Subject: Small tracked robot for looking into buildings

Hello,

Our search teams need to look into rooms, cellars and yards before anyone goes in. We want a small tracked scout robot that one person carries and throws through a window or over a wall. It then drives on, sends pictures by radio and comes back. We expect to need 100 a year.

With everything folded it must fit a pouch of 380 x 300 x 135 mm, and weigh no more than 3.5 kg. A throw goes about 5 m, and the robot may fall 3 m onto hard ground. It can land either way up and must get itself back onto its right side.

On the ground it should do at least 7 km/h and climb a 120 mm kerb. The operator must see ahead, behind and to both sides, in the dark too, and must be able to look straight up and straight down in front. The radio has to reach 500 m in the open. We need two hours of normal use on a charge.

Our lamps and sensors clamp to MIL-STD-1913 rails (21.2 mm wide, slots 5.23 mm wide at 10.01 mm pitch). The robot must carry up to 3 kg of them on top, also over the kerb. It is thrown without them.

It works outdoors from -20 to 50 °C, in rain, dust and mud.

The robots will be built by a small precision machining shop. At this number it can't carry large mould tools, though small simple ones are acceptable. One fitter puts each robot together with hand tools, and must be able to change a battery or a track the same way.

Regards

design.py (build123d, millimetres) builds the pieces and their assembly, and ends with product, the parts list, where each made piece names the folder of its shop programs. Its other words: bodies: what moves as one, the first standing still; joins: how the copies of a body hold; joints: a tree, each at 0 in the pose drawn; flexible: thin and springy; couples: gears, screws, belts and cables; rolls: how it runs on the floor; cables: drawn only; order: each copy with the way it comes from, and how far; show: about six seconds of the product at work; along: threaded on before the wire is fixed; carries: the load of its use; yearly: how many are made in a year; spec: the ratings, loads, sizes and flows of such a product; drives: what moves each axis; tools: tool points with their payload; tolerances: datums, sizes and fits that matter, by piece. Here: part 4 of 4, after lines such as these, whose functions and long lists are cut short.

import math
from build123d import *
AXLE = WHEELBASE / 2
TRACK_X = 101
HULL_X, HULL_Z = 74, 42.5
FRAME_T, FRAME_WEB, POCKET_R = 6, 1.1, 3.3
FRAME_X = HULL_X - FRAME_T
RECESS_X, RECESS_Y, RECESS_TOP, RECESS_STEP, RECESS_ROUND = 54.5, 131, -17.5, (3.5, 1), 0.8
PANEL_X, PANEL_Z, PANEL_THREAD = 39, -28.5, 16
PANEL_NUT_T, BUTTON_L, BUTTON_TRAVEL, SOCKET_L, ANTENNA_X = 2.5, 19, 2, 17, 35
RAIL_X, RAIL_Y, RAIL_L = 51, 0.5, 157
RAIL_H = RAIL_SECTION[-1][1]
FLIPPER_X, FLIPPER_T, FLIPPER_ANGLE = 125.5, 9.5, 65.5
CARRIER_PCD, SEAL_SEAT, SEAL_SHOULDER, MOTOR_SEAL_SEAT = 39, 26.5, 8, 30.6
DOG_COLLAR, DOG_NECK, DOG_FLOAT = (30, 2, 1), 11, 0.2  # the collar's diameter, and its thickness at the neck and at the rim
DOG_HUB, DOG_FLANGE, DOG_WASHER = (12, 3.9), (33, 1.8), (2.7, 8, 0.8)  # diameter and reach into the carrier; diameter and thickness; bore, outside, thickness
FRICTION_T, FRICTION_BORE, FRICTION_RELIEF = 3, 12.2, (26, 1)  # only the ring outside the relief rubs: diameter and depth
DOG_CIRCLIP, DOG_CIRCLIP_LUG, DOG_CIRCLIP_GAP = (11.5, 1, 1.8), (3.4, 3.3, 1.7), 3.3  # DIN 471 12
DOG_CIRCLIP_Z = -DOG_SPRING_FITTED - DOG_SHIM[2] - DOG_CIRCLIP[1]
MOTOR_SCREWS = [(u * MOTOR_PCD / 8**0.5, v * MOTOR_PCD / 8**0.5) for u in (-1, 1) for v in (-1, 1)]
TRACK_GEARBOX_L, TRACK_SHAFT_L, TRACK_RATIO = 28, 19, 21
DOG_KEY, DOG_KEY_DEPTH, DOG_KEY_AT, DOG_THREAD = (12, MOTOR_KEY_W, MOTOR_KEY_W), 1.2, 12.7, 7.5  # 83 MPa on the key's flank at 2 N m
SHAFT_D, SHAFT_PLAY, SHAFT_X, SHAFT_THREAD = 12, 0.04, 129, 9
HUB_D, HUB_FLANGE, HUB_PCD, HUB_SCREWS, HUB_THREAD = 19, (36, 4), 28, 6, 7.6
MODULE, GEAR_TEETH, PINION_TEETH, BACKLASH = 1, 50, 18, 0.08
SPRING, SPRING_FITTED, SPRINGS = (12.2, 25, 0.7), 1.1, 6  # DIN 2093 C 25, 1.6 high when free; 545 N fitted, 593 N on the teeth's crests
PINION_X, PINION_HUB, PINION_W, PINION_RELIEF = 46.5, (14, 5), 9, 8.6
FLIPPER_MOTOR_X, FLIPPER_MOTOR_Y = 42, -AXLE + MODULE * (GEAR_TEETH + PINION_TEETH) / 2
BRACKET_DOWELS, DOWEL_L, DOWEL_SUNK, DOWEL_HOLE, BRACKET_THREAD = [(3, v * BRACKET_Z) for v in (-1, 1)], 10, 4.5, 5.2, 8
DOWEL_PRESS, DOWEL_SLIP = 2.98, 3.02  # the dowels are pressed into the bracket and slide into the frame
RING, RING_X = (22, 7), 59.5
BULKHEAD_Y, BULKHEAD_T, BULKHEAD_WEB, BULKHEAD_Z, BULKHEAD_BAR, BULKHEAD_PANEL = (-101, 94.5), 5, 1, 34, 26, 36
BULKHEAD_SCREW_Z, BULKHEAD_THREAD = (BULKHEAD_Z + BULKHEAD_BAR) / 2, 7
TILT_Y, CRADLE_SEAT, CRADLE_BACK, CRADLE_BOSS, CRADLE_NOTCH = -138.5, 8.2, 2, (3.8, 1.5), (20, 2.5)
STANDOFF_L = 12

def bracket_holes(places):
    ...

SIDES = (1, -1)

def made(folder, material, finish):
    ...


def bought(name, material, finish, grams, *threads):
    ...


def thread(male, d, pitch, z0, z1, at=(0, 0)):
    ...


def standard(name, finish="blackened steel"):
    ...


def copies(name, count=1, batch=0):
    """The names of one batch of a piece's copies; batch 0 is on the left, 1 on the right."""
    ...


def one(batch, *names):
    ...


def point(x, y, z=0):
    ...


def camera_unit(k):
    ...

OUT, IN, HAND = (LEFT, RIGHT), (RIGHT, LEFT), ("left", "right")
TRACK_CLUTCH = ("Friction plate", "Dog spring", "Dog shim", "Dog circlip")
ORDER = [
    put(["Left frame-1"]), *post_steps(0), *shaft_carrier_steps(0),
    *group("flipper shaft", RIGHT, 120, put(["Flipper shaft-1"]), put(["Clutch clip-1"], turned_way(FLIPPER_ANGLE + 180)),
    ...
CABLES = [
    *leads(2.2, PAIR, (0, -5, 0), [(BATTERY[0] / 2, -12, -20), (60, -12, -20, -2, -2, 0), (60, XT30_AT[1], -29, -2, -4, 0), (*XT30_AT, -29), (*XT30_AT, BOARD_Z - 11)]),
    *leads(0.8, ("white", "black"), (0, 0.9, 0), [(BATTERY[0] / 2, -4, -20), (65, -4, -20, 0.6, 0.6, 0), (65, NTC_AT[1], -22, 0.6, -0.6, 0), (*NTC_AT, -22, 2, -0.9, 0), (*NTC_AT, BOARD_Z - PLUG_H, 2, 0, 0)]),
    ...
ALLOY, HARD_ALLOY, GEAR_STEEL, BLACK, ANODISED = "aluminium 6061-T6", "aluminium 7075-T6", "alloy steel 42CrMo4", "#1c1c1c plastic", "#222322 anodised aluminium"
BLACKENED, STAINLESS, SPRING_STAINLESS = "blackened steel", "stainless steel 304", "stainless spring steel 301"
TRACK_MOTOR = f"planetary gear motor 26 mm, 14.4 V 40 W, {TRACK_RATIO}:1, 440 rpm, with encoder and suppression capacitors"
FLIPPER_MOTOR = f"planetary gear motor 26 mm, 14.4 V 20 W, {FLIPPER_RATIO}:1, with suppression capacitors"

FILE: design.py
CAMERA_UNIT, SERVO = "board camera 32 x 32 with M12 lens and twelve LEDs, 5 V 1 W", "micro servo with potentiometer, 270 degrees, metal gears, 5 V, 0.18 N m"
SWITCH, ENCODER, THIN_BEARING = "panel push button 16 mm, latching, short body, 3 A, IP67", "magnetic ring encoder, absolute, 12 mm bore, 5 V", "sealed stainless ball bearing 6706-2RS, 30 x 37 x 4"
MAIN_BEARING, BEARING_STEEL = "sealed stainless ball bearing 6806-2RS, 30 x 42 x 7, 2.9 kN at rest", "stainless steel 420"
MOTOR_THREADS = [thread(False, 2.5, 0.45, 0, -7, at) for at in MOTOR_SCREWS]
CROSS_SCREW = bought("ISO 7046 countersunk screw M2.5 x 8, cross recess", STAINLESS, BLACKENED, 0.35, thread(True, 2.5, 0.45, -1.55, -8))
SEALING_SCREW = bought("sealing pan head screw M3 x 6, cross recess, with an O-ring under its head", STAINLESS, BLACKENED, 0.7, thread(True, 3, 0.5, 0, -6))
INSERT = standard("INSERT M3x5", "brass")
FRAME_DATUM, FRAME_FACES = [[-AXLE, CARRIER_PCD / 2, 0]], [{"at": [-AXLE, CARRIER_PCD / 2, FRAME_T], "place": 0.04}]  # both thicknesses enter the flipper shaft's end float
FRICTION_R = (DOG_COLLAR[0] + FRICTION_RELIEF[0]) / 4

product = {
    "name": "Throwable tracked scout robot",
    "yearly": 100,
    "pieces": {
        "Left frame": made("left_frame", ALLOY, ANODISED), "Right frame": made("right_frame", ALLOY, ANODISED), "Bulkhead": made("bulkhead", ALLOY, ANODISED),
        "Deck": made("deck", ALLOY, "#2c2e2b anodised aluminium"), "Floor": made("floor", HARD_ALLOY, "#2c2e2b anodised aluminium"), "Rail": made("rail", ALLOY, ANODISED),
        "Hull gasket": made("hull_gasket", "foam", "black rubber"), "Window gasket": made("window_gasket", "foam", "black rubber"), "Port gasket": made("port_gasket", "foam", "black rubber"),
        "Nose": made("nose", "PA12", "#222322 paint"), "Tail": made("tail", "PA12", "#222322 paint"),
        "Front window": made("front_window", "PC", "clear"), "Rear window": made("rear_window", "PC", "clear"), "Side window": made("side_window", "PC", "clear"),
        "Battery tray": made("battery_tray", "PA12", BLACK), "Battery lid": made("battery_lid", "PA12", BLACK), "Battery pad": made("battery_pad", "foam", "dark grey plastic"),
        "Power board": made("power_board", "FR4", "green plastic"), "Processor board": made("processor_board", "FR4", "green plastic"),
        "Inner plate": made("inner_plate", "HDPE", BLACK), "Pod cover": made("pod_cover", "PA6", BLACK), "Pod core": made("pod_core", "PA12", BLACK),
        "Cover post": made("cover_post", "TPU", BLACK), "Skid": made("skid", "TPU", BLACK),
        "Motor carrier": made("motor_carrier", HARD_ALLOY, ANODISED), "Shaft carrier": made("shaft_carrier", HARD_ALLOY, ANODISED),
        "Drive wheel": made("wheel", "TPU", BLACK), "Idler wheel": made("wheel", "TPU", BLACK), "Drive dog": made("drive_dog", HARD_ALLOY, ANODISED),
        "Friction plate": made("friction_plate", "phenolic laminate", "brown plastic"),
        "Flipper": made("flipper", "PA6", "#242322 plastic"), "Flipper hub": made("flipper_hub", HARD_ALLOY, ANODISED), "Flipper shaft": made("flipper_shaft", HARD_ALLOY, "dark grey anodised aluminium"),
        "Clutch gear": made("clutch_gear", GEAR_STEEL, BLACKENED), "Clutch disc": made("clutch_disc", GEAR_STEEL, BLACKENED), "Pinion": made("pinion", GEAR_STEEL, BLACKENED),
        "Motor bracket": made("motor_bracket", ALLOY, "aluminium"), "Motor saddle": made("motor_saddle", "PA12", BLACK), "Camera mount": made("camera_mount", "PA12", BLACK),
        "Camera cradle": made("camera_cradle", ALLOY, "aluminium"), "Tilt pivot": made("tilt_pivot", HARD_ALLOY, "aluminium"),

        "Track belt": bought("double-sided timing belt HTD 8M, 8 mm pitch, 800 x 30", "rubber CR", "#2b2725 rubber", 160),
        "Track motor": bought(TRACK_MOTOR, "steel", "#2a2a2a paint", 172, *MOTOR_THREADS), "Track motor shaft": bought(TRACK_MOTOR, "steel", "steel", 5, thread(False, 2.5, 0.45, TRACK_SHAFT_L, TRACK_SHAFT_L - DOG_THREAD)),
        "Flipper motor": bought(FLIPPER_MOTOR, "steel", "#2a2a2a paint", 165, *MOTOR_THREADS), "Flipper motor shaft": bought(FLIPPER_MOTOR, "steel", "steel", 6),
        "Tilt servo": bought(SERVO, "PA6", "black plastic", 12.5), "Tilt servo output": bought(SERVO, "brass", "brass", 0.7, thread(False, 2, 0.4, 13.8, 8)),
        "Servo horn": bought("round servo horn 18 mm, 21 teeth", ALLOY, "aluminium", 1.3),
        "Tilt bush": bought("flanged plain bush 6 x 8 x 4, flange 12, plastic", "PA6", "dark grey plastic", 0.22), "Pivot clip": {"bought": "DIN6799 5", "finish": BLACKENED},
        "Shaft bush": bought("flanged plain bush 12 x 14 x 9, flange 20, plastic", "PA6", "dark grey plastic", 0.77),
        "Encoder ring": bought(ENCODER, ALLOY, ANODISED, 6, {"male": False, "d": 3, "pitch": 0.5, "from": [RING[0] / 2, 0, RING[1] / 2], "to": [SHAFT_D / 2, 0, RING[1] / 2]}),
        "Encoder reader": bought(ENCODER, "PBT-GF30", "black plastic", 4),
        "Carrier bearing inner": bought(THIN_BEARING, BEARING_STEEL, "steel", 3), "Carrier bearing outer": bought(THIN_BEARING, BEARING_STEEL, "steel", 5),
        "Wheel bearing inner": bought(MAIN_BEARING, BEARING_STEEL, "steel", 10.2), "Wheel bearing outer": bought(MAIN_BEARING, BEARING_STEEL, "steel", 14.8),
        "Wheel circlip": {**bought("shaft circlip DIN 471 30 x 1.5, groove 28.6 x 1.6", SPRING_STAINLESS, "steel", 3.158), "flexible": True},
        **{f"{name} bearing {ring}": {"bought": f"BEARING {number}"} for name, number in (("Pinion", 6801), ("Shaft", 6901)) for ring in ("inner", "outer")},
        "Shaft seal": bought("radial shaft seal 12 x 22 x 5, NBR", "rubber NBR", "black rubber", 2.5), "Motor seal": bought("radial shaft seal 6 x 12 x 4, NBR", "rubber NBR", "black rubber", 0.7),
        "Carrier O-ring": {"bought": "ORING 39x1.5", "material": "rubber NBR"},
        "Dog key": bought("parallel key DIN 6885 A 2 x 2 x 12", BEARING_STEEL, "steel", 0.36), "Dog washer": bought("large washer DIN 9021 M2.5, 2.7 x 8 x 0.8", STAINLESS, BLACKENED, 0.28),
        "Dog spring": bought("stainless disc spring DIN 2093 C 25, pressed to 0.9 high, 550 N", SPRING_STAINLESS, "steel", 2.05), "Dog shim": bought("stainless shim ring DIN 988 12 x 18 x 0.5", SPRING_STAINLESS, "steel", 0.55),
        "Dog circlip": {**bought("shaft circlip DIN 471 12 x 1, groove 11.5 x 1.1", SPRING_STAINLESS, "steel", 0.496), "flexible": True},
        "Disc spring": bought("disc spring DIN 2093 C 25, pressed to 1.1 high, 545 N", "spring steel", "blackened steel", 2.05),
        "Clutch shim": bought("shim ring DIN 988 12 x 18 x 1", "spring steel", "steel", 1.1), "Clutch clip": {"bought": "DIN6799 10", "finish": BLACKENED},
        "Clutch pin": bought("slotted spring pin ISO 8752 4 x 20", "spring steel", "blackened steel", 1.2),
        "Hub key": bought("parallel key DIN 6885 A 4 x 4 x 12", BEARING_STEEL, "steel", 1.4), "End washer": bought("washer 3.2 x 16 x 1.5, brass", "brass", "brass", 2.4),
        "Camera": bought(CAMERA_UNIT, "FR4", "green plastic", 4), "Camera lens": bought(CAMERA_UNIT, "ABS", "black plastic", 5),
        "Camera LEDs": bought(CAMERA_UNIT, "acrylic", "#dfe3e6 plastic", 1.5), "Camera plug": bought(CAMERA_UNIT, "PA6", "white plastic", 0.2),
        "Camera standoff": bought("male-female hexagon standoff M2 x 12 + 3, 4 across flats, brass", "brass", "brass", 1.3, thread(True, 2, 0.4, 0, -3), thread(False, 2, 0.4, STANDOFF_L, STANDOFF_L - 5)),
        "Battery": bought("lithium-ion battery pack 4S 18650, 14.4 V 3.5 Ah 50 Wh, with protection circuit and thermistor", "PVC", "blue plastic", 205),
        "Radio": bought("radio module for video, sound and data, 5 V 3 W", ALLOY, "aluminium", 28), "Antenna": bought("adhesive film antenna 45 x 14", "PET", "black plastic", 0.5),
        "Thermal pad": bought("thermal gap pad 40 x 18 x 3, 3 W/mK", "silicone", "grey rubber", 5.5), "Earth tag": bought("crimp ring terminal M3, 0.5 mm2", "copper", "nickel", 0.3),
        "Speaker": bought("splash-proof loudspeaker 20 mm, 8 ohm 0.5 W", "steel", "steel", 2.5), "Microphone": bought("waterproof electret microphone capsule 6 x 2.7", ALLOY, "aluminium", 0.2),
        "Vent membrane": bought("vent membrane 9 mm on an adhesive ring", "PET", "white plastic", 0.05),
        "Power switch": bought(SWITCH, ALLOY, "#222322 paint", 7, thread(True, PANEL_THREAD, 1, 0, -9)), "Power button": bought(SWITCH, ALLOY, "#222322 paint", 1),
        "Charging socket": bought("sealed circular panel socket, 16 mm, 3 poles, 5 A", ALLOY, "#222322 paint", 8, thread(True, PANEL_THREAD, 1, 0, -9), thread(True, 12, 1, 11, 3)),
        "Socket cap": bought("screw cap M12 x 1 on a lanyard", ALLOY, "#222322 paint", 3, thread(False, 12, 1, 3, 11.5)),
        "Panel nut": bought("thin panel nut M16x1, hexagon 19, 2.5 thick, brass", "brass", "nickel", 2.3, thread(False, PANEL_THREAD, 1, 0, PANEL_NUT_T)),

        "Earth screw": standard("ISO7380 M3x5", "steel"), "Lid screw": CROSS_SCREW, "Nose screw": CROSS_SCREW, "Rail screw": standard("ISO7380 M4x8"), "Rail nut": standard("CLINCH M4", "steel"),
        "Bulkhead screw": standard("ISO10642 M2.5x10"), "Reader screw": standard("ISO10642 M2.5x12"), "Motor screw": standard("ISO10642 M2.5x8"), "Track motor screw": standard("ISO10642 M2.5x8"),
        "Cheek screw": standard("ISO10642 M2x6", "steel"), "Hub screw": standard("ISO10642 M3x10"), "Bracket screw": standard("ISO10642 M3x12"), "Bracket dowel": standard("ISO2338 3x10", "steel"),
        "Cover screw": standard("ISO4762 M3x8"), "End screw": standard("ISO4762 M3x8", "brass"), "Jack screw": standard("ISO10642 M5x12"), "Horn screw": standard("ISO4762 M2x8", "steel"),
        **{f"{name} screw": standard("ISO4762 M3x10") for name in ("Carrier", "Mount", "Saddle")},
        "Core screw": standard("ISO4762 M3x40"), "Post screw": standard("ISO7380 M3x12"), "Dog screw": standard("ISO7380 M2.5x6, thread lock"),
        "Board screw": standard("ISO7380 M3x6"), "Radio screw": standard("ISO7380 M3x6"), "Case screw": standard("ISO7380 M3x10"), "Tail screw": SEALING_SCREW, "Tray screw": SEALING_SCREW,
        "Board edge screw": bought("flanged button head screw ISO 7380-2 M3 x 6", STAINLESS, BLACKENED, 0.6, thread(True, 3, 0.5, 0, -6)),
        **{f"{name} insert": INSERT for name in ("Tail", "Tray", "Board", "Radio", "Case")}, "Post insert": standard("INSERT M3x8", "brass"),
        "Camera screw": standard("ISO7045 M2x4", "steel"), "Side camera screw": standard("TAPPING 2.2x6.5", "steel"), "Servo screw": standard("TAPPING 2.2x9.5", "steel"),
        "Pinion set screw": standard("ISO4026 M3x4"), "Ring set screw": standard("ISO4026 M3x4"),
    },
    "bodies": {
        "hull": [],
        **{f"{HAND[k]} drive wheel": one(k, "Drive wheel", "Track motor shaft", "Dog key", "Drive dog", *TRACK_CLUTCH, "Dog washer", "Dog screw", "Carrier bearing outer", "Wheel bearing outer") for k in (0, 1)},
        **{f"{HAND[k]} idler wheel": one(k, "Idler wheel") + one(2 + k, "Carrier bearing outer", "Wheel bearing outer") for k in (0, 1)},
        "flippers": [*one(0, "Flipper shaft", "Clutch clip", "Clutch shim", "Clutch gear", "Clutch disc", "Clutch pin", "Shaft bearing inner", "Encoder ring", "Ring set screw"), *copies("Disc spring", SPRINGS),
                     *[copy for name in ("Flipper", "Flipper hub", "Hub key", "End washer", "End screw") for copy in copies(name, 2)], *copies("Hub screw", 2 * HUB_SCREWS)],
        "pinion": one(0, "Pinion", "Pinion set screw", "Pinion bearing inner", "Flipper motor shaft"),
        "camera": [*one(0, "Camera cradle", "Tilt pivot", "Pivot clip", "Servo horn", "Horn screw", "Tilt servo output"), *camera_unit(0), *copies("Camera screw", 4), *copies("Cheek screw", 4)],
        "button": ["Power button-1"],
    },
    "joins": [
        *[[copy, "Tail-1", "press"] for copy in copies("Tail insert", 4)], *[[copy, "Deck-1", "press"] for copy in copies("Rail nut", 8)],
        *[[copy, "Battery tray-1", "press"] for copy in copies("Tray insert", 4) + copies("Board insert", 11) + copies("Radio insert", 2) + copies("Case insert", 4)],
        *[[copy, f"Cover post-{k + 1}", "press"] for k in range(8) for copy in copies("Post insert", 2, k)], *[[copy, f"Pod core-{k + 1}", "snap"] for k in (0, 1) for copy in copies("Skid", 2, k)],
        *[[*one(k, name, "Shaft carrier"), "press"] for k in (0, 1) for name in ("Shaft seal", "Shaft bush")], *[[*one(k, "Motor seal", "Motor carrier"), "press"] for k in (0, 1)],
        *[[*one(k + first, name), *one(k, wheel), "press"] for k in (0, 1) for first, wheel in ((0, "Drive wheel"), (2, "Idler wheel")) for name in ("Carrier bearing outer", "Wheel bearing outer")],
        *[[copy, "Motor bracket-1", "press"] for copy in copies("Bracket dowel", 2)],
        ["Clutch pin-1", "Clutch disc-1", "press"], ["Tilt bush-1", "Camera mount-1", "press"], ["Pinion bearing inner-1", "Pinion-1", "press"], ["Shaft bearing outer-1", "Shaft carrier-1", "press"],
        *[[copy, "Nose-1", "glue"] for copy in one(0, "Front window", "Speaker", "Microphone")],
        *[[copy, "Tail-1", "glue"] for copy in one(0, "Rear window", "Vent membrane") + copies("Antenna", 2)],
        *[[shell, wall, "glue"] for shell in ("Nose-1", "Tail-1") for wall in ("Left frame-1", "Right frame-1")],  # bedded in sealant that peels off; their screws hold them
        *[[copy, f"Camera-{k + 1}", "glue" if "lens" in copy else "solder"] for k in range(4) for copy in camera_unit(k)[1:]],  # each camera comes as one unit
        ["Battery pad-1", "Battery tray-1", "glue"], ["Battery pad-2", "Battery lid-1", "glue"], ["Thermal pad-1", "Floor-1", "glue"],  # self-adhesive
        *[[*one(k, *pair), "glue"] for k in (0, 1) for pair in (("Port gasket", "Pod core"), ("Window gasket", "Pod core"), ("Side window", "Window gasket"))],  # self-adhesive; the pane stays on when the cover is off
    ],
    "joints": [
        *[{"name": f"{name} track", "type": "hinge", "on": "hull", "moves": f"{name} drive wheel", "at": point(s * TRACK_X, AXLE), "axis": [1, 0, 0]} for s, name in zip(SIDES, HAND)],
        *[{"name": f"{name} idler", "type": "hinge", "on": "hull", "moves": f"{name} idler wheel", "at": point(s * TRACK_X, -AXLE), "axis": [1, 0, 0]} for s, name in zip(SIDES, HAND)],
        {"name": "flippers", "type": "hinge", "on": "hull", "moves": "flippers", "at": point(0, -AXLE), "axis": [1, 0, 0]},
        {"name": "pinion", "type": "hinge", "on": "hull", "moves": "pinion", "at": point(PINION_X, FLIPPER_MOTOR_Y), "axis": [1, 0, 0]},
        {"name": "camera tilt", "type": "hinge", "on": "hull", "moves": "camera", "at": point(0, TILT_Y), "axis": [-1, 0, 0], "range": [-90, 90]},
        {"name": "power button", "type": "slide", "on": "hull", "moves": "button", "at": point(PANEL_X, RECESS_Y, PANEL_Z), "axis": [0, -1, 0], "range": [0, BUTTON_TRAVEL]},
    ],
    "couples": [
        *[{"follows": f"{HAND[k]} idler", "drive": f"{HAND[k]} track", "between": one(k, "Idler wheel", "Drive wheel"), "belt": f"Track belt-{k + 1}"} for k in (0, 1)],
        {"follows": "pinion", "drive": "flippers", "ratio": -GEAR_TEETH / PINION_TEETH, "between": ["Pinion-1", "Clutch gear-1"]},
    ],
    "rolls": {"along": [0, -1, 0], "wheels": [[f"{HAND[k]} track", f"Drive wheel-{k + 1}"] for k in (0, 1)]},  # the wheels roll on their belts, and the belts on the floor
    "drives": [
        *[{"joint": f"{HAND[k]} track", "by": one(k, "Track motor", "Track motor shaft"), "rated": 0.8, "peak": 2, "speed": 2640} for k in (0, 1)],
        {"joint": "flippers", "by": ["Flipper motor-1", "Flipper motor shaft-1"], "rated": 7, "peak": 9.5, "speed": 78},
        {"joint": "camera tilt", "by": ["Tilt servo-1", "Tilt servo output-1"], "rated": 0.06, "peak": 0.18, "speed": 120},
    ],
    "tools": [{"on": "Rail-1", "at": point(RAIL_X, RAIL_Y, HULL_Z + RAIL_H), "payload_kg": 3}],
    "carries": [{"on": copies("Rail", 2), "newtons": 30}],
    "tolerances": {
        "Motor bracket": {"features": [{"at": [u, v, FRAME_X - FLIPPER_MOTOR_X - 1], "d": DOWEL_PRESS, "size": "H7", "position": 0.02} for u, v in BRACKET_DOWELS]},
        "Left frame": {"datums": FRAME_DATUM, "features": [*FRAME_FACES, *[{"at": [y, z, 1], "d": DOWEL_SLIP, "size": "H7", "position": 0.02} for y, z in bracket_holes(BRACKET_DOWELS)]]},
        "Right frame": {"datums": FRAME_DATUM, "features": FRAME_FACES},
        "Bulkhead": {"datums": [[FRAME_X - 10, BULKHEAD_SCREW_Z, BULKHEAD_T]], "features": [{"at": [FRAME_X - 10, BULKHEAD_SCREW_Z, 0], "place": 0.05}]},
        # The plate's thickness and the place of the circlip's groove set the force of the dog's spring
        "Friction plate": {"datums": [[0, FRICTION_R, 0]], "features": [{"at": [0, FRICTION_R, FRICTION_T], "place": 0.05}]},
        "Drive dog": {"datums": [[0, FRICTION_R, FRICTION_T]], "features": [{"at": [0, (DOG_HUB[0] + DOG_CIRCLIP[0]) / 4, DOG_CIRCLIP_Z], "place": 0.05}]},
    },
    "cables": CABLES,
    "order": ORDER,
    "show": [
        {"move": {"roll": 250, "flippers": 75, "camera tilt": -30}, "seconds": 2}, {"move": {"flippers": 115, "camera tilt": 60}, "seconds": 1.2},
        {"move": {"roll": 0, "flippers": -FLIPPER_ANGLE, "camera tilt": -45}, "seconds": 2.3}, {"move": {"flippers": 0, "camera tilt": 0}, "seconds": 1},
    ],
    "spec": {"size": [270, None, None], "grams": 4000, "volts": 14.4, "watts": 25, "run_hours": 2, "use": "outdoor", "celsius": [-20, 50], "drop_mm": 3000},
}
